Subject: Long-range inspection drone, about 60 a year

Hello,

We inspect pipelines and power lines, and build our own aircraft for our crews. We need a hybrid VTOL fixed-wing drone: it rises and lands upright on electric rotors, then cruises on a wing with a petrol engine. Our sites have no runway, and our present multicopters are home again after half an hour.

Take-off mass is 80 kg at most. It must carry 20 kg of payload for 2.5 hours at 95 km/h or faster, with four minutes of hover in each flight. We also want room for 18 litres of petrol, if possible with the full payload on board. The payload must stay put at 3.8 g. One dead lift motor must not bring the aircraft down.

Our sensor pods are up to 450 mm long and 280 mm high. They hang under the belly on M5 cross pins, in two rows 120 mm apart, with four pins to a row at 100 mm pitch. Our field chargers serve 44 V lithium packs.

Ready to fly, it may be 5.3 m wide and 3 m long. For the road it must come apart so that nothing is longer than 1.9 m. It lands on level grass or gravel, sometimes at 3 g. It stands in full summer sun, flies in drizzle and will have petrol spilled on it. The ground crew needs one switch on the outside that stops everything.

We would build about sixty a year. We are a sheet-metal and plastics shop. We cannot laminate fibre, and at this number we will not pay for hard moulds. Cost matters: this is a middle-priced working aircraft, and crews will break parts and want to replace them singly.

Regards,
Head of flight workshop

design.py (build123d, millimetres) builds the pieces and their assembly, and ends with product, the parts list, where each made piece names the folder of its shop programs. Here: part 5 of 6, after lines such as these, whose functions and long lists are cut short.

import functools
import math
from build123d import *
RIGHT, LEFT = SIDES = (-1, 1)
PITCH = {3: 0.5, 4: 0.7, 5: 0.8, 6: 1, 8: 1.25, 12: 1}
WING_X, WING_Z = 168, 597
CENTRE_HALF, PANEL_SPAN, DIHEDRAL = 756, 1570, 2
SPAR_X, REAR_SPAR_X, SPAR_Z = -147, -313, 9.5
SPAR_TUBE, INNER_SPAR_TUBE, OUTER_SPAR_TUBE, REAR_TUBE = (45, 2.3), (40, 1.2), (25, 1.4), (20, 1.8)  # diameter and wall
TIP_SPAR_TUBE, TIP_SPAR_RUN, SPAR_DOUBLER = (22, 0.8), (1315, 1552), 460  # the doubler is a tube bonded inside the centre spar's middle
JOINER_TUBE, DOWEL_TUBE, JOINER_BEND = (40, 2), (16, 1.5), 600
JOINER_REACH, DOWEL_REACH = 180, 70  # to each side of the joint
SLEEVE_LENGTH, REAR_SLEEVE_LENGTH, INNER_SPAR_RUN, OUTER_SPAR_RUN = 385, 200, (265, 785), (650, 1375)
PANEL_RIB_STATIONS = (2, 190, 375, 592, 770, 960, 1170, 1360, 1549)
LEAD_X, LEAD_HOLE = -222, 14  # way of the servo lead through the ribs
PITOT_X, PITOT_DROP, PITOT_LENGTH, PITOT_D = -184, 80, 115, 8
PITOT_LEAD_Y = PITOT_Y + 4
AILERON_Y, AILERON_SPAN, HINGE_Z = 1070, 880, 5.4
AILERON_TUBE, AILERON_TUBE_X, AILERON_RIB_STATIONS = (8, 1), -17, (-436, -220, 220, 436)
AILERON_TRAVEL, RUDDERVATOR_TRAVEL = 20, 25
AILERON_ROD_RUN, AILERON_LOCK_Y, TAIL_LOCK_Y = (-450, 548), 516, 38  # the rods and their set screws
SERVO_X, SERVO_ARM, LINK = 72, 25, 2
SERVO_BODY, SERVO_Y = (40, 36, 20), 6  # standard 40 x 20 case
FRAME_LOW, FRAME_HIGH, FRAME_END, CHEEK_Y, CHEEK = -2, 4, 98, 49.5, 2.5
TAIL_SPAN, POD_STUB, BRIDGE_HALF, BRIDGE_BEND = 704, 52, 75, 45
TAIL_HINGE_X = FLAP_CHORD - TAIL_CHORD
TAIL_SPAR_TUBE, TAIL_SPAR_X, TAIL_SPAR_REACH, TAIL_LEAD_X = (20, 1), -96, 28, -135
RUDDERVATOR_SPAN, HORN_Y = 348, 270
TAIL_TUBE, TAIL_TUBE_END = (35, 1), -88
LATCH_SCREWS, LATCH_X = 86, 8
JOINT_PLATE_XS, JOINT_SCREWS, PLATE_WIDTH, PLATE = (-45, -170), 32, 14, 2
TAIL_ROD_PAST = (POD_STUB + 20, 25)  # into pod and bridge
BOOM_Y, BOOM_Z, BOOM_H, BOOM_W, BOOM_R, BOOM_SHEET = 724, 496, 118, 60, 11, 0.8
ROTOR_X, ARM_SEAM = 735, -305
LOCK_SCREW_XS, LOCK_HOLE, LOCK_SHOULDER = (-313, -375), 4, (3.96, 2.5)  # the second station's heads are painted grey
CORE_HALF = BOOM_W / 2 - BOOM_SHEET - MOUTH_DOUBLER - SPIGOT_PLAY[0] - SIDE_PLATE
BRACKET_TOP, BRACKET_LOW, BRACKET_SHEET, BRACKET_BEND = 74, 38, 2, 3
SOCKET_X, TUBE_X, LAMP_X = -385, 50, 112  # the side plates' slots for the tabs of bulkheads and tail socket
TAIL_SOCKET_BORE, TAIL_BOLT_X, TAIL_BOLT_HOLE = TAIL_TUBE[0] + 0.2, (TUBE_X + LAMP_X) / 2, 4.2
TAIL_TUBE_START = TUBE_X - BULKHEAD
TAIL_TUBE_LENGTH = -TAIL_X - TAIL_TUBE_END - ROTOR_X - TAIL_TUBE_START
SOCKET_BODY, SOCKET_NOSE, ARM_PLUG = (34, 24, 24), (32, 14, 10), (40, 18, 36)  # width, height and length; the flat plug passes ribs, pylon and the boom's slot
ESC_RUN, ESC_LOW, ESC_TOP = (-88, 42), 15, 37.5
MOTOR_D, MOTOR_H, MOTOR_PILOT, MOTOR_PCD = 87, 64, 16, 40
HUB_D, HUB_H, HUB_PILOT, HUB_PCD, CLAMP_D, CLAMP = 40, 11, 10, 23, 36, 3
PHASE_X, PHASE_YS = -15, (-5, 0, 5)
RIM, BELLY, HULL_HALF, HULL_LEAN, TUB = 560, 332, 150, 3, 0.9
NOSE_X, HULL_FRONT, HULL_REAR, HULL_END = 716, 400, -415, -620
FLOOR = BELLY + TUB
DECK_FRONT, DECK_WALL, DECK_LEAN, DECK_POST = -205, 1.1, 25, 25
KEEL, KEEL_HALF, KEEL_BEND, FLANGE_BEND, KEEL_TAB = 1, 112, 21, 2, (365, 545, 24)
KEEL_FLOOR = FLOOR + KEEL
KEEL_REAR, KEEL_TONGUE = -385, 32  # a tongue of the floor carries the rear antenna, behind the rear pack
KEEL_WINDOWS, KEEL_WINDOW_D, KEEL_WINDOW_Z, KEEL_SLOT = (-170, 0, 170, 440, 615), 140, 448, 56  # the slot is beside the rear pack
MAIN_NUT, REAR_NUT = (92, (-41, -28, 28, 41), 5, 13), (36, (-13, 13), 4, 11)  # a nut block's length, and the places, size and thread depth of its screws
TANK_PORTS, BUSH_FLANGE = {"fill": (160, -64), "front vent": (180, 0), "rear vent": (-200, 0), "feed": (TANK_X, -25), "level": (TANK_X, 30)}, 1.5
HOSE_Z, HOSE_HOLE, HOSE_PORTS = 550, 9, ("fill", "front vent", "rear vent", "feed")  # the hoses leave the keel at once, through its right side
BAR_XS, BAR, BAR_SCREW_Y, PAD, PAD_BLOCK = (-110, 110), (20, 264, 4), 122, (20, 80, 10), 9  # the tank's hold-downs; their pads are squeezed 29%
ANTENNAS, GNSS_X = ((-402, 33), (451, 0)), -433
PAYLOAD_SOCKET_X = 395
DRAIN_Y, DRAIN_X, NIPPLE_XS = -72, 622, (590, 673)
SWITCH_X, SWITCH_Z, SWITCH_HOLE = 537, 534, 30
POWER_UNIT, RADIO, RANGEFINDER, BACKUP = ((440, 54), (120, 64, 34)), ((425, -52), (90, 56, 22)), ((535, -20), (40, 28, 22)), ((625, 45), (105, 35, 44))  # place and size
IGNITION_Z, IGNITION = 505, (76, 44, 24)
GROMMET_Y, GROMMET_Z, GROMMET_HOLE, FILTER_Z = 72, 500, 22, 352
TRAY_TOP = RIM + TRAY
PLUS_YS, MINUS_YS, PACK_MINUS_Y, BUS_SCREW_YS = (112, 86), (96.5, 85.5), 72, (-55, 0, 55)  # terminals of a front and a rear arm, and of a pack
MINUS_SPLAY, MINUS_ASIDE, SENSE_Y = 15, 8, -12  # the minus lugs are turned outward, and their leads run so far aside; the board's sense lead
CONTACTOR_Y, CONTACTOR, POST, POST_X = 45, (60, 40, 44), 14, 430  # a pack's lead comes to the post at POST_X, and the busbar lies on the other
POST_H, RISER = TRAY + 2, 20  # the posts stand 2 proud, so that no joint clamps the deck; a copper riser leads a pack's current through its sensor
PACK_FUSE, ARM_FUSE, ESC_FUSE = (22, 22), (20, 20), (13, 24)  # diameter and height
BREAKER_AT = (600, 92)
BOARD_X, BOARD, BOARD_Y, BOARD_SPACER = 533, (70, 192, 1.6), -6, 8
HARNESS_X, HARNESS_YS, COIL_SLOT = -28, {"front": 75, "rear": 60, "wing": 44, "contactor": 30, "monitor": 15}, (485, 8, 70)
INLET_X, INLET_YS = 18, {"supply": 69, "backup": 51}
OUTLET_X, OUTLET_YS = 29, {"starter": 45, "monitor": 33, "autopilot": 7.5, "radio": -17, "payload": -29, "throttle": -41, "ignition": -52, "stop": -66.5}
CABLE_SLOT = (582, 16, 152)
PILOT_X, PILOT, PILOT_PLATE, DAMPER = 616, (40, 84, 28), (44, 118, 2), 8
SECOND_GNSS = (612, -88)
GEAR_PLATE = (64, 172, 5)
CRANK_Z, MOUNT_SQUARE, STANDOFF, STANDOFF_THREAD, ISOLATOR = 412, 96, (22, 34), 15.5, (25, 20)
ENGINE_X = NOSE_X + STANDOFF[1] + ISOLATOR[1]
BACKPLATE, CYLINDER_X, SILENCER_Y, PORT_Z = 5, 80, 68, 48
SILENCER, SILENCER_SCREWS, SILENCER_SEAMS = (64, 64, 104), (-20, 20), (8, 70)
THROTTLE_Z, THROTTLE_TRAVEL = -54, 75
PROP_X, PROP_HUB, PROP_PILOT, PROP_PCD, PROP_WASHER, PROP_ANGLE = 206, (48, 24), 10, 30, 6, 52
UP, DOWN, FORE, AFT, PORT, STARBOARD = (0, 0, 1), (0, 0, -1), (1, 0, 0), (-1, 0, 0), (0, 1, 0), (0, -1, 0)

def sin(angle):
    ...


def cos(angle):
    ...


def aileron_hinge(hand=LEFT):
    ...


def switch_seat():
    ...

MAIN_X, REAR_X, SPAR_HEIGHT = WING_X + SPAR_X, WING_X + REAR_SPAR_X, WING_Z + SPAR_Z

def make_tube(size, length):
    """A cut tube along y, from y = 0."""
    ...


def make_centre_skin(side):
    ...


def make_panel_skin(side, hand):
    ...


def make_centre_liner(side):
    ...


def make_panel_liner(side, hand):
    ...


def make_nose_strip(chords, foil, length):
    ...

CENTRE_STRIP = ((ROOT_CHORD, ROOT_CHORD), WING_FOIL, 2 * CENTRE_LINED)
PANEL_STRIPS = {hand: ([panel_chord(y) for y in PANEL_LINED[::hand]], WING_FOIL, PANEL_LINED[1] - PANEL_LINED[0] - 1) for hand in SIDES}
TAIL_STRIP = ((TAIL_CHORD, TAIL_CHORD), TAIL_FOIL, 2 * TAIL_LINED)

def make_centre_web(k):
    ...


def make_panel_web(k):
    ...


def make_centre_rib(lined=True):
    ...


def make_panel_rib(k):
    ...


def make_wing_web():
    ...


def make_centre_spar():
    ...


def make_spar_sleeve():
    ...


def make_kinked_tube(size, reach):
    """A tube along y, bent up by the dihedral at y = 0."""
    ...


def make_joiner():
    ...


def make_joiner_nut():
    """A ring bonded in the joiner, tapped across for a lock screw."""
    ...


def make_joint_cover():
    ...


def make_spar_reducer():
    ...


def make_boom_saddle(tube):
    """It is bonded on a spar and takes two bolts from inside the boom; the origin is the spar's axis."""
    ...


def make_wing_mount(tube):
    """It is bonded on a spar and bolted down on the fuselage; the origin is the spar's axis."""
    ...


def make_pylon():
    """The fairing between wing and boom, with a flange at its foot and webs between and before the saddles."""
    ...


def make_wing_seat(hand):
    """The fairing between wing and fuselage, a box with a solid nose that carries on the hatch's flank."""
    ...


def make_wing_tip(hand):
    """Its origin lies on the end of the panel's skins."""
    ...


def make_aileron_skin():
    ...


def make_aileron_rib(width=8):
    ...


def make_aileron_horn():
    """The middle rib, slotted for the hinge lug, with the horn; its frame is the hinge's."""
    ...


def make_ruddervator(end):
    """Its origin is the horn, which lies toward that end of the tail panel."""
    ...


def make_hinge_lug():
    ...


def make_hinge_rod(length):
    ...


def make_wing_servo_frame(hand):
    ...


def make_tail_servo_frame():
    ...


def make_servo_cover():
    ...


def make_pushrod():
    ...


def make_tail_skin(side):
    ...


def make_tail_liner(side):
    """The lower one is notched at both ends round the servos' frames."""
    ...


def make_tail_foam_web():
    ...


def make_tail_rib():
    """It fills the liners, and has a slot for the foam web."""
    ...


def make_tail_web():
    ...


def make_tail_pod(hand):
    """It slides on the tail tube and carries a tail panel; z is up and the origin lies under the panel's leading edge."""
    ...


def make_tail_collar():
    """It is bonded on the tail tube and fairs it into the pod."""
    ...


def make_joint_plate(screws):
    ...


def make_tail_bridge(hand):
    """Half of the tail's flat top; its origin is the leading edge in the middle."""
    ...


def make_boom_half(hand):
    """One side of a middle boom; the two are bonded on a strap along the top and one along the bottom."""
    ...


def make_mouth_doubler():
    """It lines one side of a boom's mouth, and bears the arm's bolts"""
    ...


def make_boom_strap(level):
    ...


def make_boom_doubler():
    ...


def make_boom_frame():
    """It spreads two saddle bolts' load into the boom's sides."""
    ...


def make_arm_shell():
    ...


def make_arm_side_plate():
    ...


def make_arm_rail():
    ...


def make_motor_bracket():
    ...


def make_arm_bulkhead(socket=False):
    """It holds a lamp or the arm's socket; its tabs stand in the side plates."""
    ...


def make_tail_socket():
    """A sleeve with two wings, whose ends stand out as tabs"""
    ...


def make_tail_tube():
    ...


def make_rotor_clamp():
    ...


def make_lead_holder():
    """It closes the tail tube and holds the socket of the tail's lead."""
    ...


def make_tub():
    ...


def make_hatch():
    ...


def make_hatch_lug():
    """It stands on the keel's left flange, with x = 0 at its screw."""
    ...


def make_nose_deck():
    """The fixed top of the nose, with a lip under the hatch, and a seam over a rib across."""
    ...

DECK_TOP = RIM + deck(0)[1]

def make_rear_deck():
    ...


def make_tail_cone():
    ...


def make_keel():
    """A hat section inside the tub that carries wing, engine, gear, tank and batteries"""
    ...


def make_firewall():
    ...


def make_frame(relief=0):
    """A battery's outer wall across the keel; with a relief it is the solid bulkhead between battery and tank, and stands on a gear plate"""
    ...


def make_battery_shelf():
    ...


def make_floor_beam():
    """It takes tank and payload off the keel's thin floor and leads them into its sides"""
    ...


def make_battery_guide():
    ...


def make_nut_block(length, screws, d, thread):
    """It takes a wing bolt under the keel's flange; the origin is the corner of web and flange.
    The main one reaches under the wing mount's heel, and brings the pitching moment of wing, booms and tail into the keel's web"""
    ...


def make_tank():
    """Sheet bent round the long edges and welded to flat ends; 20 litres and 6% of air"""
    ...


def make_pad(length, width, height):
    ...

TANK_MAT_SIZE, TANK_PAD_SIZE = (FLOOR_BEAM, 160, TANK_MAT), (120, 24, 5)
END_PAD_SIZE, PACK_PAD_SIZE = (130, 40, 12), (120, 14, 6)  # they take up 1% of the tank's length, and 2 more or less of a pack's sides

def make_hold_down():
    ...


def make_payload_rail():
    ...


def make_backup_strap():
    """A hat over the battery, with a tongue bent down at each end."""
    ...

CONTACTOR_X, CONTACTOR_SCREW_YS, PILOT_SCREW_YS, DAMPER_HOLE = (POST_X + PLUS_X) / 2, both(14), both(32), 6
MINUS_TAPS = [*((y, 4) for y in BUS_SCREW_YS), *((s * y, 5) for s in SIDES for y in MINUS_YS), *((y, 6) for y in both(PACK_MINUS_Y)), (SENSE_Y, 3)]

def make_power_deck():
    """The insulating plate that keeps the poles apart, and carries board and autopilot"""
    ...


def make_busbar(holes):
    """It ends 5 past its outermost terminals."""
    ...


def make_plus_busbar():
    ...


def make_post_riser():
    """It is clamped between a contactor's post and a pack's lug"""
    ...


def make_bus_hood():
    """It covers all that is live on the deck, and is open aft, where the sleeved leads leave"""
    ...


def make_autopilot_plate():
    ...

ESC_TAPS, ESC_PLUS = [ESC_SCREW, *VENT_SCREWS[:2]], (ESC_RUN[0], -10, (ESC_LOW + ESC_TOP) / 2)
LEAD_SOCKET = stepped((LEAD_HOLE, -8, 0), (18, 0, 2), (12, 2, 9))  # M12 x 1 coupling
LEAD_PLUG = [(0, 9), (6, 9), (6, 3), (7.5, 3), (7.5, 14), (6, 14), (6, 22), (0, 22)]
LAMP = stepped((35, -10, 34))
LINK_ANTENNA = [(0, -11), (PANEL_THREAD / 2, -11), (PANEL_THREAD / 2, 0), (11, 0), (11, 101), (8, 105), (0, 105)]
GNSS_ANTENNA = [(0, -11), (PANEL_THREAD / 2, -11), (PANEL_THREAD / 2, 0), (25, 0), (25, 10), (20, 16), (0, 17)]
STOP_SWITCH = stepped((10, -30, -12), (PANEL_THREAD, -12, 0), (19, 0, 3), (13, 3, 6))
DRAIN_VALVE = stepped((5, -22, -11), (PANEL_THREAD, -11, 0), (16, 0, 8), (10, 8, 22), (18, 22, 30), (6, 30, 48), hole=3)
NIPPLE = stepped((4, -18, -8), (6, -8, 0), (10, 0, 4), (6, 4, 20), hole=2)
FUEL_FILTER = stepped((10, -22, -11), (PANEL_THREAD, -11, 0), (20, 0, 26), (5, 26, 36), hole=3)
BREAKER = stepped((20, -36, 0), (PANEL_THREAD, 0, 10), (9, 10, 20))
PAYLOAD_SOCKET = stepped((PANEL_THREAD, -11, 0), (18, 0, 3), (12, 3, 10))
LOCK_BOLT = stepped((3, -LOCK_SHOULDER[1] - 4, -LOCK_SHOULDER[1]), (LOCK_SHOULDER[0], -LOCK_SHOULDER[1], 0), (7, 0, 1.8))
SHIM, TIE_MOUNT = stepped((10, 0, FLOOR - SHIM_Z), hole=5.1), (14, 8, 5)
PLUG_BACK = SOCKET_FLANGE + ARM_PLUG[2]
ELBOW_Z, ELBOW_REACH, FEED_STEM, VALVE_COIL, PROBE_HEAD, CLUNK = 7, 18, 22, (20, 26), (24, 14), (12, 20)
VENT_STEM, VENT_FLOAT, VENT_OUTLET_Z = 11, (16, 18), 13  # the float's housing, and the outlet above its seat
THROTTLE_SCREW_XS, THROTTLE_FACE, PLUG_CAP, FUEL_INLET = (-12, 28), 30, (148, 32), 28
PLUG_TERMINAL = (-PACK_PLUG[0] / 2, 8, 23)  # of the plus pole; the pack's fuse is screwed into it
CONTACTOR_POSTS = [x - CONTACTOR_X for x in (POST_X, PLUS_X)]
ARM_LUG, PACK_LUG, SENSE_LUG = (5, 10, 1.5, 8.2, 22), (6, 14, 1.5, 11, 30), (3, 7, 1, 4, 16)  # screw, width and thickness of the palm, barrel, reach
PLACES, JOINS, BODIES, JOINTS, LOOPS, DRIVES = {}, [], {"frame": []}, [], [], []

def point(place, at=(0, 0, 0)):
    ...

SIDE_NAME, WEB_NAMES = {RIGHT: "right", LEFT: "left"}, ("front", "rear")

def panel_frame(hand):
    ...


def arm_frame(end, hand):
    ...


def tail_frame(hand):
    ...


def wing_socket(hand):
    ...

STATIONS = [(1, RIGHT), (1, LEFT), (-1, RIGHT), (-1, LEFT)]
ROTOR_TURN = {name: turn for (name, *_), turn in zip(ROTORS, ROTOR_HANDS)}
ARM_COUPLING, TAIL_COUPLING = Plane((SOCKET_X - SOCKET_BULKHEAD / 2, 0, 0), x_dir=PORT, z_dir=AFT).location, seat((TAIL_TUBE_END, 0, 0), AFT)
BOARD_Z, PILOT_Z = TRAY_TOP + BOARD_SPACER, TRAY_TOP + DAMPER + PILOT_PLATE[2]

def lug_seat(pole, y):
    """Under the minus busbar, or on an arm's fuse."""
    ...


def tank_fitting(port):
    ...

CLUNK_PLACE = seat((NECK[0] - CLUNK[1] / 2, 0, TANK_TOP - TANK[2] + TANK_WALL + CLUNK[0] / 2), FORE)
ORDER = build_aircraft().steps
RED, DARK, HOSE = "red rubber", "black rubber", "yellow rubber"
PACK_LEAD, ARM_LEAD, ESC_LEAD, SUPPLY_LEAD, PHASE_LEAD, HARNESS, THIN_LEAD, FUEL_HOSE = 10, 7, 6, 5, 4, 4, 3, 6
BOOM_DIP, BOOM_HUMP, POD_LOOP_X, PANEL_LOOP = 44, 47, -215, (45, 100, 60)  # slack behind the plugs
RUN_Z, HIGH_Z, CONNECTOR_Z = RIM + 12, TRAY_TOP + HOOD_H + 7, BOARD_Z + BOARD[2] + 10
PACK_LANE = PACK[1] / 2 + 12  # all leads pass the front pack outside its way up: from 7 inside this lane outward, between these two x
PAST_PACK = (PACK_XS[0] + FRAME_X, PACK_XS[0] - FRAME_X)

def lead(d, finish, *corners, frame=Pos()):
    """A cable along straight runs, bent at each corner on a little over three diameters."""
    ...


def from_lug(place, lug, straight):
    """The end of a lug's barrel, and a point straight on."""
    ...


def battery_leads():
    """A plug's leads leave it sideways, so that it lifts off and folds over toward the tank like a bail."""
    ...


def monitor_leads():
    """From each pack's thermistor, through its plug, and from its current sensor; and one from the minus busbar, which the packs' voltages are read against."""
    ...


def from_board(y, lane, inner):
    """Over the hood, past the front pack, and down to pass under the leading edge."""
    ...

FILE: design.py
def boom_leads(s):
    """From the busbars and the board, out through the centre wing and down the pylon.

    In the boom each lead dips to the floor and rises in a hump: that slack lets its plug be drawn 60 out of the boom's mouth.
    """
    def from_bar(pole, y):
        end, _ = from_lug(lug_seat(pole, s * y), ARM_LUG, 0)
        start, stop = (PAST_PACK[1] - 5, WING_X + 12) if pole > 0 else (PAST_PACK[0] - 15, PAST_PACK[1])
        lane = s * (y if pole > 0 else y + MINUS_ASIDE)
        return [end, (start, lane, end[2]), (stop, lane, RUN_Z)]

    def harness(name, lane, inner):
        return from_board(s * HARNESS_YS[name], s * lane, s * inner)

    def outboard(start, x):
        return [*start, (x, start[-1][1], RUN_Z), (x, s * HULL_HALF, SPAR_HEIGHT)]

    runs = ((ARM_LEAD, RED, from_bar(1, PLUS_YS[0]), 119, 1, -8, -8), (ARM_LEAD, DARK, from_bar(-1, MINUS_YS[0]), 110, 1, 8, 8), (HARNESS, DARK, harness("front", 93, 99), 102, 1, 0, 0),
            (ARM_LEAD, DARK, from_bar(-1, MINUS_YS[1]), 94, -1, 11, 0), (ARM_LEAD, RED, from_bar(1, PLUS_YS[1]), 85, -1, 19, 8), (HARNESS, DARK, harness("rear", 88, 76), 77, -1, -11, -8))
    for d, finish, start, x, end, on_floor, at_plug in runs:
        plug, low, high = point(arm_frame(end, s) * ARM_COUPLING, (0, 0, PLUG_BACK))[0], BOOM_Z - BOOM_DIP, BOOM_Z + BOOM_HUMP
        top, aside, y = (s * (BOOM_Y + offset) for offset in (-3 * (end < 0), on_floor, at_plug))
        hump = [(plug - end * back, across_boom, z) for back, across_boom, z in ((108, aside, low), (108, y, high), (72, y, high), (25, y, BOOM_Z), (0, y, BOOM_Z))]
        yield lead(d, finish, *outboard(start, x), (x, top, SPAR_HEIGHT), (x, aside, low), *hump)
    yield lead(HARNESS, DARK, *outboard(harness("wing", 83, 70), WING_X + LEAD_X), point(wing_socket(s), (0, 0, LEAD_SOCKET[0][1])))
    x, y, z = BOARD_X + HARNESS_X, s * HARNESS_YS["contactor"], RIM - CONTACTOR[2] / 2
    yield lead(THIN_LEAD, DARK, (x, y, CONNECTOR_Z), (x, y, CONNECTOR_Z + 12), (COIL_SLOT[0], y, CONNECTOR_Z + 12), (COIL_SLOT[0], y, RIM - 4), (COIL_SLOT[0], y + s * 4, z),
               (CONTACTOR_X + CONTACTOR[0] / 2, y + s * 4, z))


def arm_leads(end, s):
    frame, socket, (face, plus, level) = arm_frame(end, s), point(ARM_COUPLING, (0, 0, -SOCKET_BODY[2]))[0], ESC_PLUS
    for u in (1, -1):
        for d, finish, y, z, x in ((ESC_LEAD, RED, plus, 6, face - ESC_FUSE[1]), (ESC_LEAD, DARK, -plus, 6, face), (THIN_LEAD, DARK, 0, 8, face)):
            yield lead(d, finish, (socket, u * y, u * z), (ARM_SEAM, u * y, u * z), (2 * face, u * y, u * level), (x, u * y, u * level), frame=frame)
        for y in PHASE_YS:
            yield lead(PHASE_LEAD, DARK, (PHASE_X, y, u * ESC_TOP), (PHASE_X, y, u * BRACKET_TOP), frame=frame)
    past_bolt = [(TAIL_BOLT_X + x, y, 0) for x, y in ((-60, 0), (-20, 8), (20, 8), (60, 0))]
    onward = [(LAMP_X + LAMP[0][1], 0, 0)] if end > 0 else [*past_bolt, (TAIL_TUBE_START + TAIL_TUBE_LENGTH + LEAD_SOCKET[0][1], 0, 0)]
    yield lead(HARNESS, DARK, (socket, 0, 0), *onward, frame=frame)


def surface_leads(s):
    """A loop in the tail pod and a bight in the wing's first bay let the plugs be joined before the modules slide home."""
    root, plug, above = s * (POD_STUB + TAIL_SPAN / 2), TAIL_TUBE_END - LEAD_PLUG[-1][1], FRAME_HIGH + 3
    for y, z in ((s * HORN_Y + 30, 2), (30 - s * HORN_Y, -2)):
        loop = [(x, root + s * out, z) for x, out in ((plug, 0), (plug - 8, 0), (TAIL_LEAD_X - 8, 12), (POD_LOOP_X, 12), (POD_LOOP_X, -9), (TAIL_LEAD_X, -9))]
        yield lead(THIN_LEAD, DARK, *loop, (TAIL_LEAD_X, y, above), (TAIL_HINGE_X + SERVO_X + 10, y, above), frame=tail_frame(s))

    def bight(aside):
        near, far, depth = PANEL_LOOP
        return [(LEAD_X + aside + x, s * y, SPAR_Z) for x, y in ((0, LEAD_PLUG[-1][1] - 3), (0, near + aside), (-depth, near + aside), (-depth, far - aside), (0, far - aside))]

    face = SERVO_Y + SERVO_BODY[1] * (s == RIGHT)
    servo = [point(aileron_hinge(s), (SERVO_X - 22, y, above)) for y in (-s * 70, face)]
    yield lead(THIN_LEAD, DARK, *bight(-2), (LEAD_X - 2, s * (PANEL_RIB_STATIONS[5] + 8), SPAR_Z), *servo, frame=panel_frame(s))
    yield lead(THIN_LEAD, DARK, *bight(2), (LEAD_X + 2, s * PITOT_LEAD_Y, SPAR_Z), (PITOT_X - 12, s * PITOT_LEAD_Y, SPAR_Z), frame=panel_frame(s))


def nose_leads():
    x, slot, loop, pilot = BOARD_X + OUTLET_X, CABLE_SLOT[0], CONNECTOR_Z + 17, PILOT_X - PILOT[0] / 2
    unit_x, unit_top = POWER_UNIT[0][0] + POWER_UNIT[1][0] / 2, KEEL_FLOOR + POWER_UNIT[1][2]
    (radio_x, radio_y), radio_top = RADIO[0], KEEL_FLOOR + RADIO[1][2]
    valve, crown, side = CRANK_Z + THROTTLE_Z, CRANK_Z + 34, KEEL_HALF + 12

    def from_outlet(name, z):
        y = OUTLET_YS[name]
        return (x, y, CONNECTOR_Z), (x, y, loop), (slot + 4, y, loop), (slot + 4, y, z)

    def from_inlet(name, pole, z):
        y = INLET_YS[name] + pole * SUPPLY_LEAD / 2
        return (BOARD_X + INLET_X, y, CONNECTOR_Z + 6), (BOARD_X + INLET_X, y, CONNECTOR_Z + 23), (slot + 4, y, CONNECTOR_Z + 23), (slot + 4, y, z)

    def to_pilot(y, z):
        return (slot - 2, y, z), (slot - 2, y, PILOT_Z + 16), (pilot, y, PILOT_Z + 16)

    for pole, finish in ((1, RED), (-1, DARK)):
        y = 60 + pole * SUPPLY_LEAD / 2
        yield lead(SUPPLY_LEAD, finish, *from_inlet("supply", pole, 530), (unit_x - 6, y, 500), (unit_x - 6, y, unit_top))
    yield lead(THIN_LEAD, DARK, *from_outlet("starter", 420), (unit_x - 6, OUTLET_YS["starter"], 420), (unit_x - 6, OUTLET_YS["starter"], unit_top))
    for d, y in ((HARNESS, OUTLET_YS["autopilot"]), (THIN_LEAD, OUTLET_YS["monitor"])):
        yield lead(d, DARK, (x, y, CONNECTOR_Z), (x, y, loop - 3), (pilot, y, loop - 3))
    yield lead(THIN_LEAD, DARK, *from_outlet("radio", 440), (radio_x + 40, radio_y + 14, 440), (radio_x + 40, radio_y + 14, radio_top))
    socket_top = BELLY - PAYLOAD_SOCKET[0][1]
    yield lead(THIN_LEAD, DARK, *from_outlet("payload", 452), (PAYLOAD_SOCKET_X, 3, 452), (PAYLOAD_SOCKET_X, 3, socket_top))
    yield lead(THIN_LEAD, DARK, (PAYLOAD_SOCKET_X, -3, socket_top), (PAYLOAD_SOCKET_X, -3, 385), (radio_x - 39, radio_y + 14, 385), (radio_x - 39, radio_y + 14, radio_top))
    yield lead(THIN_LEAD, DARK, *from_outlet("ignition", GROMMET_Z), (NOSE_X - 50, -GROMMET_Y, GROMMET_Z), (NOSE_X + 16, -GROMMET_Y, GROMMET_Z), (NOSE_X + 16, -IGNITION[0] / 2, GROMMET_Z))
    yield lead(THIN_LEAD, DARK, *from_outlet("throttle", 520), (NOSE_X - 40, GROMMET_Y, GROMMET_Z - 4.5), (NOSE_X + 28, GROMMET_Y, GROMMET_Z - 4.5), (NOSE_X + 28, GROMMET_Y, valve),
               (ENGINE_X + 20, GROMMET_Y, valve), (ENGINE_X + 45, 50, valve), (ENGINE_X + CYLINDER_X - 7, 50, valve))
    yield lead(THIN_LEAD, DARK, *from_outlet("stop", SWITCH_Z), *(point(switch_seat(), (0, 0, STOP_SWITCH[0][1] - back)) for back in (30, 0)))
    (breaker_x, breaker_y), under, pack_x = BREAKER_AT, RIM + BREAKER[0][1], BACKUP[0][0] - BACKUP[1][0] / 2
    yield lead(SUPPLY_LEAD, RED, *from_inlet("backup", 1, 490), (breaker_x - 6, breaker_y, 490), (breaker_x - 6, breaker_y, under))
    yield lead(SUPPLY_LEAD, DARK, *from_inlet("backup", -1, 470), (pack_x - 22, 50, 440), (pack_x - 22, 50, unit_top - 6), (pack_x, 50, unit_top - 6))
    yield lead(SUPPLY_LEAD, DARK, (pack_x, 40, unit_top - 6), (unit_x, 40, unit_top - 6))
    yield lead(SUPPLY_LEAD, RED, (pack_x, 55, unit_top - 6), (pack_x - 22, 55, unit_top - 6), (pack_x - 22, breaker_y - 5, 420), (breaker_x, breaker_y - 5, 480), (breaker_x, breaker_y - 5, under))
    yield lead(SUPPLY_LEAD, RED, (breaker_x, breaker_y + 5, under), (breaker_x, breaker_y + 5, 470), (unit_x + 25, breaker_y + 5, 400), (unit_x + 25, 78, unit_top - 16), (unit_x, 78, unit_top - 16))
    yield lead(6, DARK, (ENGINE_X + 20, 0, crown), (ENGINE_X + 20, 0, GROMMET_Z + 2.5), (ENGINE_X + 20, GROMMET_Y, GROMMET_Z + 2.5), (NOSE_X - 80, GROMMET_Y, GROMMET_Z + 2.5),
               (unit_x - 6, GROMMET_Y, 440), (unit_x - 6, GROMMET_Y, unit_top))
    face, low, cap = NOSE_X + IGNITION[2], IGNITION_Z - 17, ENGINE_X + CYLINDER_X - PLUG_CAP[1]
    for s in SIDES:
        yield lead(5, DARK, (face, s * 25, low), (face + 22, s * 25, low), (face + 22, s * PLUG_CAP[0], low), (face + 22, s * PLUG_CAP[0], CRANK_Z), (cap, s * PLUG_CAP[0], CRANK_Z))
    yield lead(THIN_LEAD, DARK, (face, 0, IGNITION_Z + 10), (ENGINE_X + 46, 0, IGNITION_Z + 10), (ENGINE_X + 46, 0, crown + 6))
    stud_top, (rear, front) = BELLY - LINK_ANTENNA[0][1], ANTENNAS
    yield lead(THIN_LEAD, DARK, (radio_x + 39, radio_y - 4, radio_top), (radio_x + 39, radio_y - 4, 385), (*front, 385), (*front, stud_top))
    yield lead(THIN_LEAD, DARK, (radio_x + 39, radio_y - 16, radio_top), (radio_x + 39, radio_y - 16, 420), (KEEL_WINDOWS[3], -95, 420), (KEEL_WINDOWS[3], -side, 420),
               (rear[0], -side, 420), (*rear, 420), (*rear, stud_top))
    yield lead(THIN_LEAD, DARK, (GNSS_X, 0, DECK_TOP + GNSS_ANTENNA[0][1]), (GNSS_X, 0, 465), (KEEL_REAR - 20, side, 465), (KEEL_WINDOWS[4], side, 465), (KEEL_WINDOWS[4], 34, 465), *to_pilot(34, 465))
    yield lead(THIN_LEAD, DARK, (*SECOND_GNSS, TRAY_TOP + GNSS_ANTENNA[0][1]), (*SECOND_GNSS, 522), *to_pilot(-33, 522))
    yield lead(THIN_LEAD, DARK, (*RANGEFINDER[0], KEEL_FLOOR + RANGEFINDER[1][2]), (*RANGEFINDER[0], 400), *to_pilot(-3, 470))


def tank_leads():
    """One lead to the level probe's head, and one to the fuel valve's coil."""
    head, coil = point(tank_fitting("level"), (0, 0, PROBE_HEAD[1])), point(tank_fitting("feed"), (0, VALVE_COIL[0] / 2, VALVE_COIL[1] - 4))
    yield lead(THIN_LEAD, DARK, *from_board(THIN_LEAD, PACK_LANE - 4, head[1]), (*head[:2], RUN_Z), head)
    yield lead(THIN_LEAD, DARK, *from_board(-THIN_LEAD, 4 - PACK_LANE, coil[1]), (coil[0] + 20, *coil[1:]), coil)

def fuel_hoses():
    """They run forward between the keel and the tub's right side, outside the bays of packs and switchgear. The vents' hoses fall or run level, and never rise, so that no fuel is trapped in a dip."""
    def from_tank(port, z, window_x, outlet=ELBOW_Z, lean=1):
        x, outside, beside = TANK_PORTS[port][0], -KEEL_HALF - 22, -KEEL_HALF - 12
        return (point(tank_fitting(port), (ELBOW_REACH, 0, outlet)), (x, -KEEL_HALF + 10, HOSE_Z), (x, outside, HOSE_Z), (x + lean * (HOSE_Z - z), outside, z),
                (HULL_FRONT, outside, z), (window_x - 50, beside, z), (window_x, beside, z))

    (first, second), nipple = NIPPLE_XS, FLOOR - NIPPLE[0][1]
    yield lead(FUEL_HOSE, HOSE, *from_tank("front vent", 480, first, VENT_OUTLET_Z), (first, DRAIN_Y, 480), (first, DRAIN_Y, nipple))
    yield lead(FUEL_HOSE, HOSE, *from_tank("rear vent", 418, second - 16, VENT_OUTLET_Z, 0), (second, DRAIN_Y, 410), (second, DRAIN_Y, nipple))
    yield lead(FUEL_HOSE, HOSE, *from_tank("fill", 450, DRAIN_X), (DRAIN_X, DRAIN_Y, 450), (DRAIN_X, DRAIN_Y, FLOOR - DRAIN_VALVE[0][1]))
    yield lead(FUEL_HOSE, HOSE, *from_tank("feed", 435, DRAIN_X + 20), (DRAIN_X + 20, -40, 400), (DRAIN_X + 20, 0, FILTER_Z), (NOSE_X + FUEL_FILTER[0][1], 0, FILTER_Z))
    yield lead(FUEL_HOSE, HOSE, (NOSE_X + FUEL_FILTER[-1][1], 0, FILTER_Z), (ENGINE_X + CYLINDER_X - FUEL_INLET, 0, FILTER_Z))
    # In the tank the clunk follows the fuel on a limp hose, to within 45 of either end
    stem, (x, y, z) = point(tank_fitting("feed"), (0, 0, -FEED_STEM)), point(CLUNK_PLACE, (0, 0, CLUNK[1]))
    yield lead(FUEL_HOSE - 1, HOSE, stem, (*stem[:2], stem[2] - 30), (x + 50, y, z), (x, y, z))


def wiring():
    looms = [battery_leads(), monitor_leads(), *map(boom_leads, SIDES), *(arm_leads(*station) for station in STATIONS), *map(surface_leads, SIDES), nose_leads(), tank_leads(), fuel_hoses()]
    return [cable for loom in looms for cable in loom]


# ---------------------------------------------------------------- the aircraft

PC, PLYWOOD, NYLON = "PC", "plywood", "PA12"
FOAM, PALE_FOAM = "foam", "#e8e6dc foam"  # rigid PMI in wing and tail, soft polyethylene in the pads; none is PVC
ALU_7075, ALU_6061, ALU_5052 = "aluminium 7075-T6", "aluminium 6061-T6", "aluminium 5052-H32"
GREY, BLACK, BRIGHT, SATIN_BLACK, CARBON = "#35424f paint", "black plastic", "aluminium", "#1d1e20 paint", "#1b1c1e plastic"  # the paint is a fuel-proof polyurethane
LIFT_MOTOR = "brushless outrunner motor 8730, 120 rpm/V, 44 V, 63 A, 100 A peak"
PETROL_ENGINE = "two-stroke boxer petrol engine 130 cm3 9 kW with carburettor and starter motor"
SURFACE_SERVO, THROTTLE_SERVO = "digital servo 24 V 5 N m with arm, 2.2 A peak", "digital mini servo 24 V 1 N m, 0.5 A peak"
LED_LAMP = "LED position lamp 35, 24 V 2 W"
ARM_BOLT = "precision shoulder screw 4 x 2.5, M3, stainless steel"


def folder_of(name):
    return name.lower().replace(" ", "_").replace("-", "_")


def made(material, finish):
    return {"material": material, "finish": finish}


def bought(name, finish, grams, threads=(), **more):
    return {"bought": name, "finish": finish, "grams": grams, **({"threads": list(threads)} if threads else {}), **more}


def tapped(d, start, way, depth, pitch=None):
    return {"male": False, "d": d, "pitch": pitch or PITCH[d], "from": list(start), "to": [a + depth * b for a, b in zip(start, way)]}


def stud(d, start, end, pitch=None):
    return {"male": True, "d": d, "pitch": pitch or PITCH[d], "from": [0, 0, start], "to": [0, 0, end]}


PIECES = {
    # wing
    "Centre upper skin": made(PC, GREY),
    "Centre lower skin": made(PC, GREY),
    "Right upper skin": made(PC, GREY),
    "Right lower skin": made(PC, GREY),
    "Right wing tip": made(NYLON, GREY),
    "Right wing seat": made(NYLON, GREY),
    "Left upper skin": made(PC, GREY),
    "Left lower skin": made(PC, GREY),
    "Left wing tip": made(NYLON, GREY),
    "Left wing seat": made(NYLON, GREY),
    "Centre upper liner": made(FOAM, PALE_FOAM),
    "Centre lower liner": made(FOAM, PALE_FOAM),
    "Right upper liner": made(FOAM, PALE_FOAM),
    "Right lower liner": made(FOAM, PALE_FOAM),
    "Left upper liner": made(FOAM, PALE_FOAM),
    "Left lower liner": made(FOAM, PALE_FOAM),
    "Centre front web": made(FOAM, PALE_FOAM),
    "Centre rear web": made(FOAM, PALE_FOAM),
    "Panel front web": made(FOAM, PALE_FOAM),
    "Panel rear web": made(FOAM, PALE_FOAM),
    "Centre nose strip": made(PC, "clear"),
    "Right nose strip": made(PC, "clear"),
    "Left nose strip": made(PC, "clear"),
    "End rib": made(PLYWOOD, "birch"),
    "Centre rib": made(PLYWOOD, "birch"),
    "Panel rib 1": made(PLYWOOD, "birch"),
    "Panel rib 2": made(PLYWOOD, "birch"),
    "Panel rib 3": made(PLYWOOD, "birch"),
    "Panel rib 4": made(PLYWOOD, "birch"),
    "Panel rib 5": made(PLYWOOD, "birch"),
    "Panel rib 6": made(PLYWOOD, "birch"),
    "Panel rib 7": made(PLYWOOD, "birch"),
    "Panel rib 8": made(PLYWOOD, "birch"),
    "Panel rib 9": made(PLYWOOD, "birch"),
    "Wing web": made(PLYWOOD, "birch"),
    "Centre spar": made(ALU_7075, BRIGHT),
    "Rear spar": made(ALU_7075, BRIGHT),
    "Spar sleeve": made(ALU_7075, BRIGHT),
    "Inner spar": made(ALU_7075, BRIGHT),
    "Outer spar": made(ALU_7075, BRIGHT),
    "Rear sleeve": made(ALU_7075, BRIGHT),
    "Spar doubler": made(ALU_7075, BRIGHT),
    "Tip spar": made(ALU_7075, BRIGHT),
    "Spar reducer": made(ALU_6061, BRIGHT),
    "Joint cover": made("rubber NBR", "black rubber"),
    "Wing joiner": made(ALU_7075, BRIGHT),
    "Joiner nut": made(ALU_6061, BRIGHT),
    "Wing dowel": made(ALU_7075, BRIGHT),
    "Main boom saddle": made(ALU_6061, BRIGHT),
    "Rear boom saddle": made(ALU_6061, BRIGHT),
    "Main wing mount": made(ALU_6061, BRIGHT),
    "Rear wing mount": made(ALU_6061, BRIGHT),
    "Pylon": made(NYLON, GREY),
    # control surfaces
    "Aileron skin": made(PC, GREY),
    "Aileron rib": made(NYLON, "white plastic"),
    "Aileron horn": made(NYLON, BLACK),
    "Aileron tube": made(ALU_7075, BRIGHT),
    "Aileron hinge rod": made(ALU_7075, BRIGHT),
    "Tail hinge rod": made(ALU_7075, BRIGHT),
    "Ruddervator A": made(NYLON, GREY),
    "Ruddervator B": made(NYLON, GREY),
    "Hinge lug": made(NYLON, BLACK),
    "Right servo frame": made(NYLON, "white plastic"),
    "Left servo frame": made(NYLON, "white plastic"),
    "Tail servo frame": made(NYLON, "white plastic"),
    "Servo cover": made(PC, GREY),
    "Pushrod": made(ALU_6061, BRIGHT),
    # tail
    "Tail upper skin": made(PC, GREY),
    "Tail lower skin": made(PC, GREY),
    "Tail upper liner": made(FOAM, PALE_FOAM),
    "Tail lower liner": made(FOAM, PALE_FOAM),
    "Tail foam web": made(FOAM, PALE_FOAM),
    "Tail nose strip": made(PC, "clear"),
    "Tail rib": made(PLYWOOD, "birch"),
    "Tail web": made(PLYWOOD, "birch"),
    "Tail spar": made(ALU_7075, BRIGHT),
    "Right tail pod": made(NYLON, GREY),
    "Right tail bridge": made(NYLON, GREY),
    "Left tail pod": made(NYLON, GREY),
    "Left tail bridge": made(NYLON, GREY),
    "Tail collar": made(NYLON, GREY),
    "Tail tube": made(ALU_7075, GREY),
    "Lead holder": made(NYLON, "white plastic"),
    "Joint plate": made(ALU_6061, BRIGHT),
    "Latch plate": made(ALU_6061, BRIGHT),
    # booms and arms
    "Right boom half": made(ALU_5052, GREY),
    "Left boom half": made(ALU_5052, GREY),
    "Upper boom strap": made(ALU_5052, BRIGHT),
    "Lower boom strap": made(ALU_5052, BRIGHT),
    "Boom doubler": made(ALU_5052, GREY),
    "Mouth doubler": made(ALU_7075, BRIGHT),
    "Boom frame": made(ALU_5052, BRIGHT),
    "Arm shell": made(PC, GREY),
    "Arm side plate": made(ALU_7075, BRIGHT),
    "Arm rail": made(ALU_5052, BRIGHT),
    "Motor bracket": made(ALU_5052, SATIN_BLACK),
    "Arm bulkhead": made(ALU_6061, BRIGHT),
    "Socket bulkhead": made(ALU_6061, BRIGHT),
    "Tail socket": made(ALU_6061, BRIGHT),
    "Rotor clamp": made(ALU_6061, SATIN_BLACK),
    # fuselage
    "Tub": made(PC, GREY),
    "Hatch": made(PC, GREY),
    "Rear deck": made(PC, GREY),
    "Hatch lug": made(NYLON, "white plastic"),
    "Nose deck": made(NYLON, GREY),
    "Tail cone": made(NYLON, GREY),
    "Keel": made(ALU_5052, BRIGHT),
    "Firewall": made(ALU_7075, SATIN_BLACK),
    "Frame": made(PLYWOOD, "birch"),
    "Gear frame": made(PLYWOOD, "birch"),
    "Battery shelf": made(PLYWOOD, "birch"),
    "Floor beam": made(ALU_6061, BRIGHT),
    "Battery guide": made(PLYWOOD, "birch"),
    "Nut block": made(ALU_6061, BRIGHT),
    "Tank": made("HDPE", "white plastic"),
    "Tank mat": made("rubber NBR", "black rubber"),
    "Tank pad": made("foam", "black foam"),
    "Tank end pad": made(FOAM, "black foam"),
    "Battery pad": made(FOAM, "black foam"),
    "Hold-down pad": made("foam", "black foam"),
    "Hold-down block": made(PLYWOOD, "birch"),
    "Hold-down": made(ALU_7075, BRIGHT),
    "Payload rail": made(ALU_6061, SATIN_BLACK),
    "Backup strap": made(ALU_5052, BRIGHT),
    "Power deck": made("phenolic laminate", "brown plastic"),
    "Minus busbar": made("copper", "tin"),
    "Plus busbar": made("copper", "tin"),
    "Post riser": made("copper", "tin"),
    "Bus hood": made(NYLON, "white plastic"),
    "Autopilot plate": made(ALU_6061, BRIGHT),
    "Supply board": made("FR4", "green plastic"),
    "Engine standoff": made(ALU_6061, "#a3201c paint"),
    "Propeller washer": made(ALU_6061, SATIN_BLACK),
    # landing gear
    "Gear hoop": made(ALU_7075, GREY),
    "Skid": made(ALU_7075, SATIN_BLACK),
    "Skid tee": made(ALU_6061, BRIGHT),
    "Skid plug": made(ALU_6061, BRIGHT),
    "Gear clamp": made(ALU_6061, SATIN_BLACK),
    "Gear plate": made(ALU_7075, BRIGHT),
    "Main nut block": made(ALU_6061, BRIGHT),
    # drives, bought
    "Motor stator": bought(LIFT_MOTOR, SATIN_BLACK, 390, [tapped(4, point(hole), UP, 10) for hole in PolarLocations(MOTOR_PCD / 2, 4, 45)]),
    "Motor bell": bought(LIFT_MOTOR, SATIN_BLACK, 270, [tapped(4, point(hole, (0, 0, MOTOR_H)), DOWN, 10) for hole in PolarLocations(HUB_PCD / 2, 4, 45)]),
    "Motor bearing": bought(LIFT_MOTOR, "steel", 11),
    "Anticlockwise rotor": bought("carbon rotor 32 x 11 in, anticlockwise", CARBON, 130),
    "Clockwise rotor": bought("carbon rotor 32 x 11 in, clockwise", CARBON, 130),
    "Speed controller": bought("brushless speed controller 12S 120 A, limited to 100 A, isolated pulse input", BRIGHT, 190,
                               [tapped(4, ESC_PLUS, FORE, 8), *(tapped(3, (x, s * CORE_HALF, z), (0, -s, 0), 7) for x, z in ESC_TAPS for s in SIDES)]),
    "Crankcase": bought(PETROL_ENGINE, "#2a2a2c paint", 1250, [tapped(3, (CYLINDER_X + x, THROTTLE_FACE, THROTTLE_Z), STARBOARD, 8) for x in THROTTLE_SCREW_XS]),
    "Right cylinder": bought(PETROL_ENGINE, "#55585a paint", 620, [tapped(5, (x, RIGHT * SILENCER_Y, PORT_Z), DOWN, 14) for x in SILENCER_SCREWS]),
    "Left cylinder": bought(PETROL_ENGINE, "#55585a paint", 620, [tapped(5, (x, LEFT * SILENCER_Y, PORT_Z), DOWN, 14) for x in SILENCER_SCREWS]),
    "Crank": bought(PETROL_ENGINE, SATIN_BLACK, 1050, [tapped(5, (PROP_X, PROP_PCD / 2 * cos(60 * k), PROP_PCD / 2 * sin(60 * k)), AFT, 14) for k in range(6)]),
    "Butterfly": bought(PETROL_ENGINE, "brass", 12),
    "Silencer": bought("exhaust silencer can for a 65 cm3 cylinder", "copper", 170),
    "Ignition unit": bought("twin electronic ignition unit 12 V 0.7 A", BLACK, 160),
    "Engine isolator": bought("vibration isolator 25 x 20, M6 male and female", BLACK, 24, [stud(6, 0, -12), tapped(6, (0, 0, ISOLATOR[1]), DOWN, 9)]),
    "Propeller": bought("carbon propeller 24 x 14 in", CARBON, 170),
    "Servo": bought(SURFACE_SERVO, BLACK, 72),
    "Servo output": bought(SURFACE_SERVO, BRIGHT, 8),
    "Throttle servo": bought(THROTTLE_SERVO, BLACK, 26),
    "Throttle servo output": bought(THROTTLE_SERVO, "steel", 2),
    # electrics and fuel fittings, bought
    "Lift battery": bought("lithium polymer pack 12S 44 V 16 Ah 25C with protection and thermistor", "#20407a plastic", 4150),
    "Battery plug": bought("keyed battery plug, 2 poles 350 A, 500 A for 30 s, with 2 signal poles and an M6 terminal", "#e8b820 plastic", 75, [tapped(6, PLUG_TERMINAL, FORE, 10)]),
    "Battery strap": bought("hook and loop strap 20 with buckle, 750 long", "black fabric", 14, material="fabric", flexible=True),
    "Contactor": bought("DC contactor 48 V 350 A, 800 A for seconds, coil 24 V, with auxiliary contact and fused taps", BLACK, 260,
                        [*(tapped(4, (0, y, 0), DOWN, 8) for y in CONTACTOR_SCREW_YS), *(tapped(6, (x, 0, POST_H), DOWN, 10) for x in CONTACTOR_POSTS)]),
    "Pack fuse": bought("terminal fuse 300 A 58 V, M6", BLACK, 32, [stud(6, 0, -8), tapped(6, (0, 0, PACK_FUSE[1]), DOWN, 8)]),
    "Arm fuse": bought("terminal fuse 150 A 58 V, M5", BLACK, 22, [stud(5, 0, -4.5), tapped(5, (0, 0, ARM_FUSE[1]), DOWN, 8)]),
    "Controller fuse": bought("sleeved terminal fuse 80 A 58 V, M4", BLACK, 10, [stud(4, 0, -6)]),
    "Circuit breaker": bought("push-pull circuit breaker M12, 28 V 30 A", BLACK, 28, [stud(12, 0, 10)]),
    "Cable lug": bought("sleeved cable lug 10 mm2 M5", "tin", 5),
    "Pack lug": bought("sleeved cable lug 25 mm2 M6", "tin", 10),
    "Sense lug": bought("sleeved ring terminal 0.5 mm2 M3", "tin", 0.6),
    "Current sensor": bought("Hall-effect current sensor 500 A, 5 V, with a 15 bore", "#20407a plastic", 20),
    "Conduit": bought("polyamide conduit 13 x 1.2, 420 long", BLACK, 21, material="PA6"),
    "Conduit clip": bought("polyamide P-clip 13", BLACK, 1),
    "Power unit": bought("starter-generator power unit 24 V 500 W, with start input and speed output", SATIN_BLACK, 300),
    "Backup battery": bought("lithium polymer pack 6S 22 V 2.2 Ah with protection and thermistor", "#20407a plastic", 340),
    "Autopilot": bought("autopilot with inertial sensors, barometer and compass, 5 V 3 W", "#d9701e plastic", 90, [tapped(3, (0, y, 0), UP, 8) for y in PILOT_SCREW_YS]),
    "Radio": bought("video and data radio 24 V 8 W, with a switched output", SATIN_BLACK, 120),
    "Rangefinder": bought("laser rangefinder 5 V 1 W", BLACK, 30),
    "Link antenna": bought("radio antenna on an M12 stud", "#d8d6c4 plastic", 35, [stud(12, 0, -11)]),
    "Satellite antenna": bought("satellite antenna 50 on an M12 stud", "white plastic", 40, [stud(12, 0, -11)]),
    "Stop switch": bought("latching stop switch M12, 3 poles 24 V 3 A", "steel", 14, [stud(12, 0, -12)]),
    "Air data sensor": bought("air data sensor 5 V: airspeed and barometer, serial output", BLACK, 12),
    "Pitot probe": bought("pitot-static probe 8, cranked", SATIN_BLACK, 18),
    "Lamp": bought(LED_LAMP, BRIGHT, 32),
    "Lamp lens": bought(LED_LAMP, "white plastic", 3),
    "Arm socket": bought("keyed flat socket, 2 poles 200 A and 8 poles 5 A", BLACK, 45),
    "Arm plug": bought("keyed flat plug with two latches, 2 poles 200 A and 8 poles 5 A", BLACK, 45),
    "Lead socket": bought("keyed circular socket M12, 4 poles 6 A and 4 signal poles", BLACK, 7, [stud(12, 2, 9)]),
    "Lead plug": bought("keyed circular plug M12, 4 poles 6 A and 4 signal poles", BLACK, 8, [tapped(12, (0, 0, 3), UP, 6)]),
    "Payload socket": bought("sealed panel socket M12, 4 poles 6 A and 4 signal poles", BLACK, 12, [stud(12, 0, -11)]),
    "Grommet": bought("grommet 22 x 17", "black rubber", 2, material="rubber NBR"),
    "Window edging": bought("edge channel for 1 mm sheet, 440 long", "black rubber", 6, material="rubber NBR"),
    "Switch edging": bought("grommet 30 x 27", "black rubber", 1.5, material="rubber NBR"),
    "Hose grommet": bought("grommet 9 x 6", "black rubber", 0.4, material="rubber NBR"),
    "Wing plug": bought("blanking grommet 16", "black rubber", 0.6, material="rubber EPDM"),
    "Hatch seal": bought("sponge cord 3, 470 long", "black foam", 1.2, material="foam"),
    "Deck seal": bought("sponge cord 3, 180 long", "black foam", 0.5, material="foam"),
    "Wing seal": bought("sponge cord 8, 260 long", "black foam", 4, material="foam"),
    "Damper": bought("silicone damper ball 11", "blue rubber", 1, material="silicone"),
    "Fuel filter": bought("bulkhead fuel filter M12", BRIGHT, 18, [stud(12, 0, -11)]),
    "Drain valve": bought("bulkhead fuel fill and drain valve M12", SATIN_BLACK, 20, [stud(12, 0, -11)]),
    "Bulkhead nipple": bought("bulkhead hose nipple M6", SATIN_BLACK, 3, [stud(6, 0, -8)]),
    "Tank bush": bought("fuel tank bush 10 x 5", "black rubber", 1, material="rubber FKM"),
    "Tank pickup": bought("barbed tank elbow 5, with dip tube", BLACK, 8),
    "Tank vent": bought("float vent valve with a relief at 0.05 bar, shut by fuel and when upset, on a barbed tank elbow 5", BLACK, 9),
    "Fuel valve": bought("solenoid fuel valve 12 V 3 W, shut without current, on a barbed tank elbow 5", BLACK, 45),
    "Clunk": bought("felt fuel clunk 12 x 20", "brass", 12),
    "Level probe": bought("capacitive fuel level probe 5 V", BLACK, 25),
    "Filler cap": bought("expanding stopper 25", "red rubber", 20, material="rubber FKM"),
    # fasteners
    "Button screw M3x5": {"bought": "ISO7380 M3x5", "finish": "stainless steel"},
    "Button screw M3x6": {"bought": "ISO7380 M3x6", "finish": "stainless steel"},
    "Button screw M3x10": {"bought": "ISO7380 M3x10", "finish": "stainless steel"},
    "Button screw M4x6": {"bought": "ISO7380 M4x6", "finish": "stainless steel"},
    "Button screw M4x8": {"bought": "ISO7380 M4x8", "finish": "stainless steel"},
    "Button screw M4x10": {"bought": "ISO7380 M4x10", "finish": "stainless steel"},
    "Button screw M5x6": {"bought": "ISO7380 M5x6", "finish": "stainless steel"},
    "Button screw M5x12": {"bought": "ISO7380 M5x12", "finish": "stainless steel"},
    "Button screw M6x6": {"bought": "ISO7380 M6x6", "finish": "stainless steel"},
    "Button screw M6x12": {"bought": "ISO7380 M6x12", "finish": "stainless steel"},
    "Button screw M6x30": {"bought": "ISO7380 M6x30", "finish": "stainless steel"},
    "Cap screw M3x8": {"bought": "ISO4762 M3x8"},
    "Cap screw M4x10": {"bought": "ISO4762 M4x10"},
    "Cap screw M4x20": {"bought": "ISO4762 M4x20"},
    "Cap screw M4x45": {"bought": "ISO4762 M4x45"},
    "Cap screw M5x20": {"bought": "ISO4762 M5x20"},
    "Cap screw M5x40": {"bought": "ISO4762 M5x40"},
    "Cap screw M5x45": {"bought": "ISO4762 M5x45"},
    "Cap screw M6x12": {"bought": "ISO4762 M6x12"},
    "Cap screw M6x16": {"bought": "ISO4762 M6x16"},
    "Cap screw M8x30": {"bought": "ISO4762 M8x30"},
    "Servo screw": {"bought": "TAPPING 2.9x9.5"},
    "Cover screw": {"bought": "TAPPING 2.9x6.5"},
    "Lock nut M3": {"bought": "ISO10511 M3"},
    "Thin nut M6": {"bought": "ISO4035 M6"},
    "Panel nut M12": {"bought": "ISO4035 M12x1"},
    "Clinch nut M4": {"bought": "CLINCH M4"},
    "Clinch nut M3": {"bought": "CLINCH M3"},
    "Lock nut M4": {"bought": "ISO10511 M4"},
    "Set screw M3x6": {"bought": "ISO4026 M3x6"},
    "Insert M3": {"bought": "INSERT M3x4"},
    "Insert M4": {"bought": "INSERT M4x6"},
    "Stud M3x10": {"bought": "STUD M3x10"},
    "Bridge dowel": {"bought": "ISO2338 6x30"},
    "Link pin": bought("shoulder screw 4 x 2.4, M3", "steel", 1.2, [stud(3, 0, -8)]),
    "Shell screw": bought("shoulder screw 4 x 0.8, M3", "stainless steel", 0.9, [stud(3, 0, -5)]),
    "Lock bolt": bought(ARM_BOLT, "stainless steel", 1, [stud(3, -LOCK_SHOULDER[1], LOCK_BOLT[0][1])]),
    "Grey lock bolt": bought(ARM_BOLT, GREY, 1, [stud(3, -LOCK_SHOULDER[1], LOCK_BOLT[0][1])]),
    "Shim": bought("shim ring DIN 988 5 x 10 x 1", "stainless steel", 0.5),
    "Tie mount": bought("cable tie mount, tapped M3", BLACK, 0.6, [tapped(3, (0, 0, 0), UP, TIE_MOUNT[2])]),
    "Insulating screw": bought("button screw M4x8 of PEEK", "#b8a888 plastic", 0.3, [stud(4, 0, -8)]),
    "Thumb screw": bought("knurled thumb screw M4x8", BRIGHT, 4, [stud(4, 0, -8)]),
    "Latch screw": bought("knurled thumb screw M3x6", "blackened steel", 3.5, [stud(3, 0, -6)]),
    "Board spacer": bought("hexagon spacer M3x8", "brass", 1.3, [tapped(3, (0, 0, 0), UP, BOARD_SPACER)]),
    "Deck post": bought("hexagon spacer M4x25 with stud", BRIGHT, 3, [stud(4, 0, -8), tapped(4, (0, 0, DECK_POST), DOWN, 10)]),
}


def copies(name, piece):
    return [place * piece for place in PLACES[name]]


def spin(turns):
    return {name: 360 * turns * turn for name, turn in ROTOR_TURN.items()}


def controls(roll, pitch, yaw):
    """Servo angles for shares of full stick."""
    angles = {f"{SIDE_NAME[s]} aileron servo": s * roll * AILERON_TRAVEL for s in SIDES}
    return angles | {f"{SIDE_NAME[s]} {level} ruddervator servo": (pitch + s * yaw) * RUDDERVATOR_TRAVEL for s in SIDES for level in ("lower", "upper")}


if __name__ == "__main__":
    assembly = Compound(children=[
        *copies("Centre upper skin", make_centre_skin(1)),  # Centre upper skin
        *copies("Centre lower skin", make_centre_skin(-1)),  # Centre lower skin
        *copies("Right upper skin", make_panel_skin(1, RIGHT)),  # Right upper skin
        *copies("Right lower skin", make_panel_skin(-1, RIGHT)),  # Right lower skin
        *copies("Right wing tip", make_wing_tip(RIGHT)),  # Right wing tip
        *copies("Right wing seat", make_wing_seat(RIGHT)),  # Right wing seat
        *copies("Left upper skin", make_panel_skin(1, LEFT)),  # Left upper skin
        *copies("Left lower skin", make_panel_skin(-1, LEFT)),  # Left lower skin
        *copies("Left wing tip", make_wing_tip(LEFT)),  # Left wing tip
        *copies("Left wing seat", make_wing_seat(LEFT)),  # Left wing seat
        *copies("Centre upper liner", make_centre_liner(1)),  # Centre upper liner
        *copies("Centre lower liner", make_centre_liner(-1)),  # Centre lower liner
        *copies("Right upper liner", make_panel_liner(1, RIGHT)),  # Right upper liner
        *copies("Right lower liner", make_panel_liner(-1, RIGHT)),  # Right lower liner
        *copies("Left upper liner", make_panel_liner(1, LEFT)),  # Left upper liner
        *copies("Left lower liner", make_panel_liner(-1, LEFT)),  # Left lower liner
        *copies("Centre front web", make_centre_web(0)),  # Centre front web
        *copies("Centre rear web", make_centre_web(1)),  # Centre rear web
        *copies("Panel front web", make_panel_web(0)),  # Panel front web
        *copies("Panel rear web", make_panel_web(1)),  # Panel rear web
        *copies("Centre nose strip", make_nose_strip(*CENTRE_STRIP)),  # Centre nose strip
        *copies("Right nose strip", make_nose_strip(*PANEL_STRIPS[RIGHT])),  # Right nose strip
        *copies("Left nose strip", make_nose_strip(*PANEL_STRIPS[LEFT])),  # Left nose strip
        *copies("End rib", make_centre_rib(lined=False)),  # End rib
        *copies("Centre rib", make_centre_rib()),  # Centre rib
        *copies("Panel rib 1", make_panel_rib(0)),  # Panel rib 1
        *copies("Panel rib 2", make_panel_rib(1)),  # Panel rib 2
        *copies("Panel rib 3", make_panel_rib(2)),  # Panel rib 3
        *copies("Panel rib 4", make_panel_rib(3)),  # Panel rib 4
        *copies("Panel rib 5", make_panel_rib(4)),  # Panel rib 5
        *copies("Panel rib 6", make_panel_rib(5)),  # Panel rib 6
        *copies("Panel rib 7", make_panel_rib(6)),  # Panel rib 7
        *copies("Panel rib 8", make_panel_rib(7)),  # Panel rib 8
        *copies("Panel rib 9", make_panel_rib(8)),  # Panel rib 9
        *copies("Wing web", make_wing_web()),  # Wing web
        *copies("Centre spar", make_centre_spar()),  # Centre spar
        *copies("Rear spar", make_tube(REAR_TUBE, 2 * CENTRE_HALF)),  # Rear spar
        *copies("Spar sleeve", make_spar_sleeve()),  # Spar sleeve
        *copies("Inner spar", make_tube(INNER_SPAR_TUBE, INNER_SPAR_RUN[1] - INNER_SPAR_RUN[0])),  # Inner spar
        *copies("Outer spar", make_tube(OUTER_SPAR_TUBE, OUTER_SPAR_RUN[1] - OUTER_SPAR_RUN[0])),  # Outer spar
        *copies("Rear sleeve", make_tube(REAR_TUBE, REAR_SLEEVE_LENGTH)),  # Rear sleeve
        *copies("Spar doubler", make_tube(INNER_SPAR_TUBE, SPAR_DOUBLER)),  # Spar doubler
        *copies("Tip spar", make_tube(TIP_SPAR_TUBE, TIP_SPAR_RUN[1] - TIP_SPAR_RUN[0])),  # Tip spar
        *copies("Spar reducer", make_spar_reducer()),  # Spar reducer
        *copies("Joint cover", make_joint_cover()),  # Joint cover
        *copies("Wing joiner", make_joiner()),  # Wing joiner
        *copies("Joiner nut", make_joiner_nut()),  # Joiner nut
        *copies("Wing dowel", make_kinked_tube(DOWEL_TUBE, DOWEL_REACH)),  # Wing dowel
        *copies("Main boom saddle", make_boom_saddle(SPAR_TUBE)),  # Main boom saddle
        *copies("Rear boom saddle", make_boom_saddle(REAR_TUBE)),  # Rear boom saddle
        *copies("Main wing mount", make_wing_mount(SPAR_TUBE)),  # Main wing mount
        *copies("Rear wing mount", make_wing_mount(REAR_TUBE)),  # Rear wing mount
        *copies("Pylon", make_pylon()),  # Pylon
        *copies("Aileron skin", make_aileron_skin()),  # Aileron skin
        *copies("Aileron rib", make_aileron_rib()),  # Aileron rib
        *copies("Aileron horn", make_aileron_horn()),  # Aileron horn
        *copies("Aileron tube", make_tube(AILERON_TUBE, AILERON_SPAN)),  # Aileron tube
        *copies("Aileron hinge rod", make_hinge_rod(AILERON_ROD_RUN[1] - AILERON_ROD_RUN[0])),  # Aileron hinge rod
        *copies("Tail hinge rod", make_hinge_rod(TAIL_SPAN + sum(TAIL_ROD_PAST))),  # Tail hinge rod
        *copies("Ruddervator A", make_ruddervator(1)),  # Ruddervator A
        *copies("Ruddervator B", make_ruddervator(-1)),  # Ruddervator B
        *copies("Hinge lug", make_hinge_lug()),  # Hinge lug
        *copies("Right servo frame", make_wing_servo_frame(RIGHT)),  # Right servo frame
        *copies("Left servo frame", make_wing_servo_frame(LEFT)),  # Left servo frame
        *copies("Tail servo frame", make_tail_servo_frame()),  # Tail servo frame
        *copies("Servo cover", make_servo_cover()),  # Servo cover
        *copies("Pushrod", make_pushrod()),  # Pushrod
        *copies("Tail upper skin", make_tail_skin(1)),  # Tail upper skin
        *copies("Tail lower skin", make_tail_skin(-1)),  # Tail lower skin
        *copies("Tail upper liner", make_tail_liner(1)),  # Tail upper liner
        *copies("Tail lower liner", make_tail_liner(-1)),  # Tail lower liner
        *copies("Tail foam web", make_tail_foam_web()),  # Tail foam web
        *copies("Tail nose strip", make_nose_strip(*TAIL_STRIP)),  # Tail nose strip
        *copies("Tail rib", make_tail_rib()),  # Tail rib
        *copies("Tail web", make_tail_web()),  # Tail web
        *copies("Tail spar", make_tube(TAIL_SPAR_TUBE, TAIL_SPAN + 2 * TAIL_SPAR_REACH)),  # Tail spar
        *copies("Right tail pod", make_tail_pod(RIGHT)),  # Right tail pod
        *copies("Right tail bridge", make_tail_bridge(RIGHT)),  # Right tail bridge
        *copies("Left tail pod", make_tail_pod(LEFT)),  # Left tail pod
        *copies("Left tail bridge", make_tail_bridge(LEFT)),  # Left tail bridge
        *copies("Tail collar", make_tail_collar()),  # Tail collar
        *copies("Tail tube", make_tail_tube()),  # Tail tube
        *copies("Lead holder", make_lead_holder()),  # Lead holder
        *copies("Joint plate", make_joint_plate(JOINT_SCREWS)),  # Joint plate
        *copies("Latch plate", make_joint_plate(LATCH_SCREWS)),  # Latch plate
        *copies("Right boom half", make_boom_half(RIGHT)),  # Right boom half
        *copies("Left boom half", make_boom_half(LEFT)),  # Left boom half
        *copies("Upper boom strap", make_boom_strap(1)),  # Upper boom strap
        *copies("Lower boom strap", make_boom_strap(-1)),  # Lower boom strap
        *copies("Boom doubler", make_boom_doubler()),  # Boom doubler
        *copies("Mouth doubler", make_mouth_doubler()),  # Mouth doubler
        *copies("Boom frame", make_boom_frame()),  # Boom frame
        *copies("Arm shell", make_arm_shell()),  # Arm shell
        *copies("Arm side plate", make_arm_side_plate()),  # Arm side plate
        *copies("Arm rail", make_arm_rail()),  # Arm rail
        *copies("Motor bracket", make_motor_bracket()),  # Motor bracket
        *copies("Arm bulkhead", make_arm_bulkhead()),  # Arm bulkhead
        *copies("Socket bulkhead", make_arm_bulkhead(socket=True)),  # Socket bulkhead
        *copies("Tail socket", make_tail_socket()),  # Tail socket
        *copies("Rotor clamp", make_rotor_clamp()),  # Rotor clamp
        *copies("Tub", make_tub()),  # Tub
        *copies("Hatch", make_hatch()),  # Hatch
        *copies("Rear deck", make_rear_deck()),  # Rear deck
        *copies("Hatch lug", make_hatch_lug()),  # Hatch lug
        *copies("Nose deck", make_nose_deck()),  # Nose deck
        *copies("Tail cone", make_tail_cone()),  # Tail cone
        *copies("Keel", make_keel()),  # Keel
        *copies("Firewall", make_firewall()),  # Firewall
        *copies("Frame", make_frame()),  # Frame
        *copies("Gear frame", make_frame(GEAR_PLATE[2])),  # Gear frame
        *copies("Battery shelf", make_battery_shelf()),  # Battery shelf
        *copies("Floor beam", make_floor_beam()),  # Floor beam
        *copies("Battery guide", make_battery_guide()),  # Battery guide
        *copies("Nut block", make_nut_block(*REAR_NUT)),  # Nut block
        *copies("Tank", make_tank()),  # Tank
        *copies("Tank mat", make_pad(*TANK_MAT_SIZE)),  # Tank mat
        *copies("Tank pad", make_pad(*TANK_PAD_SIZE)),  # Tank pad
        *copies("Tank end pad", make_pad(*END_PAD_SIZE)),  # Tank end pad
        *copies("Battery pad", make_pad(*PACK_PAD_SIZE)),  # Battery pad
        *copies("Hold-down pad", make_pad(*PAD)),  # Hold-down pad
        *copies("Hold-down block", make_pad(*PAD[:2], PAD_BLOCK)),  # Hold-down block
        *copies("Hold-down", make_hold_down()),  # Hold-down
        *copies("Payload rail", make_payload_rail()),  # Payload rail
        *copies("Backup strap", make_backup_strap()),  # Backup strap
        *copies("Power deck", make_power_deck()),  # Power deck
        *copies("Minus busbar", make_busbar(MINUS_TAPS)),  # Minus busbar
        *copies("Plus busbar", make_plus_busbar()),  # Plus busbar
        *copies("Post riser", make_post_riser()),  # Post riser
        *copies("Bus hood", make_bus_hood()),  # Bus hood
        *copies("Autopilot plate", make_autopilot_plate()),  # Autopilot plate
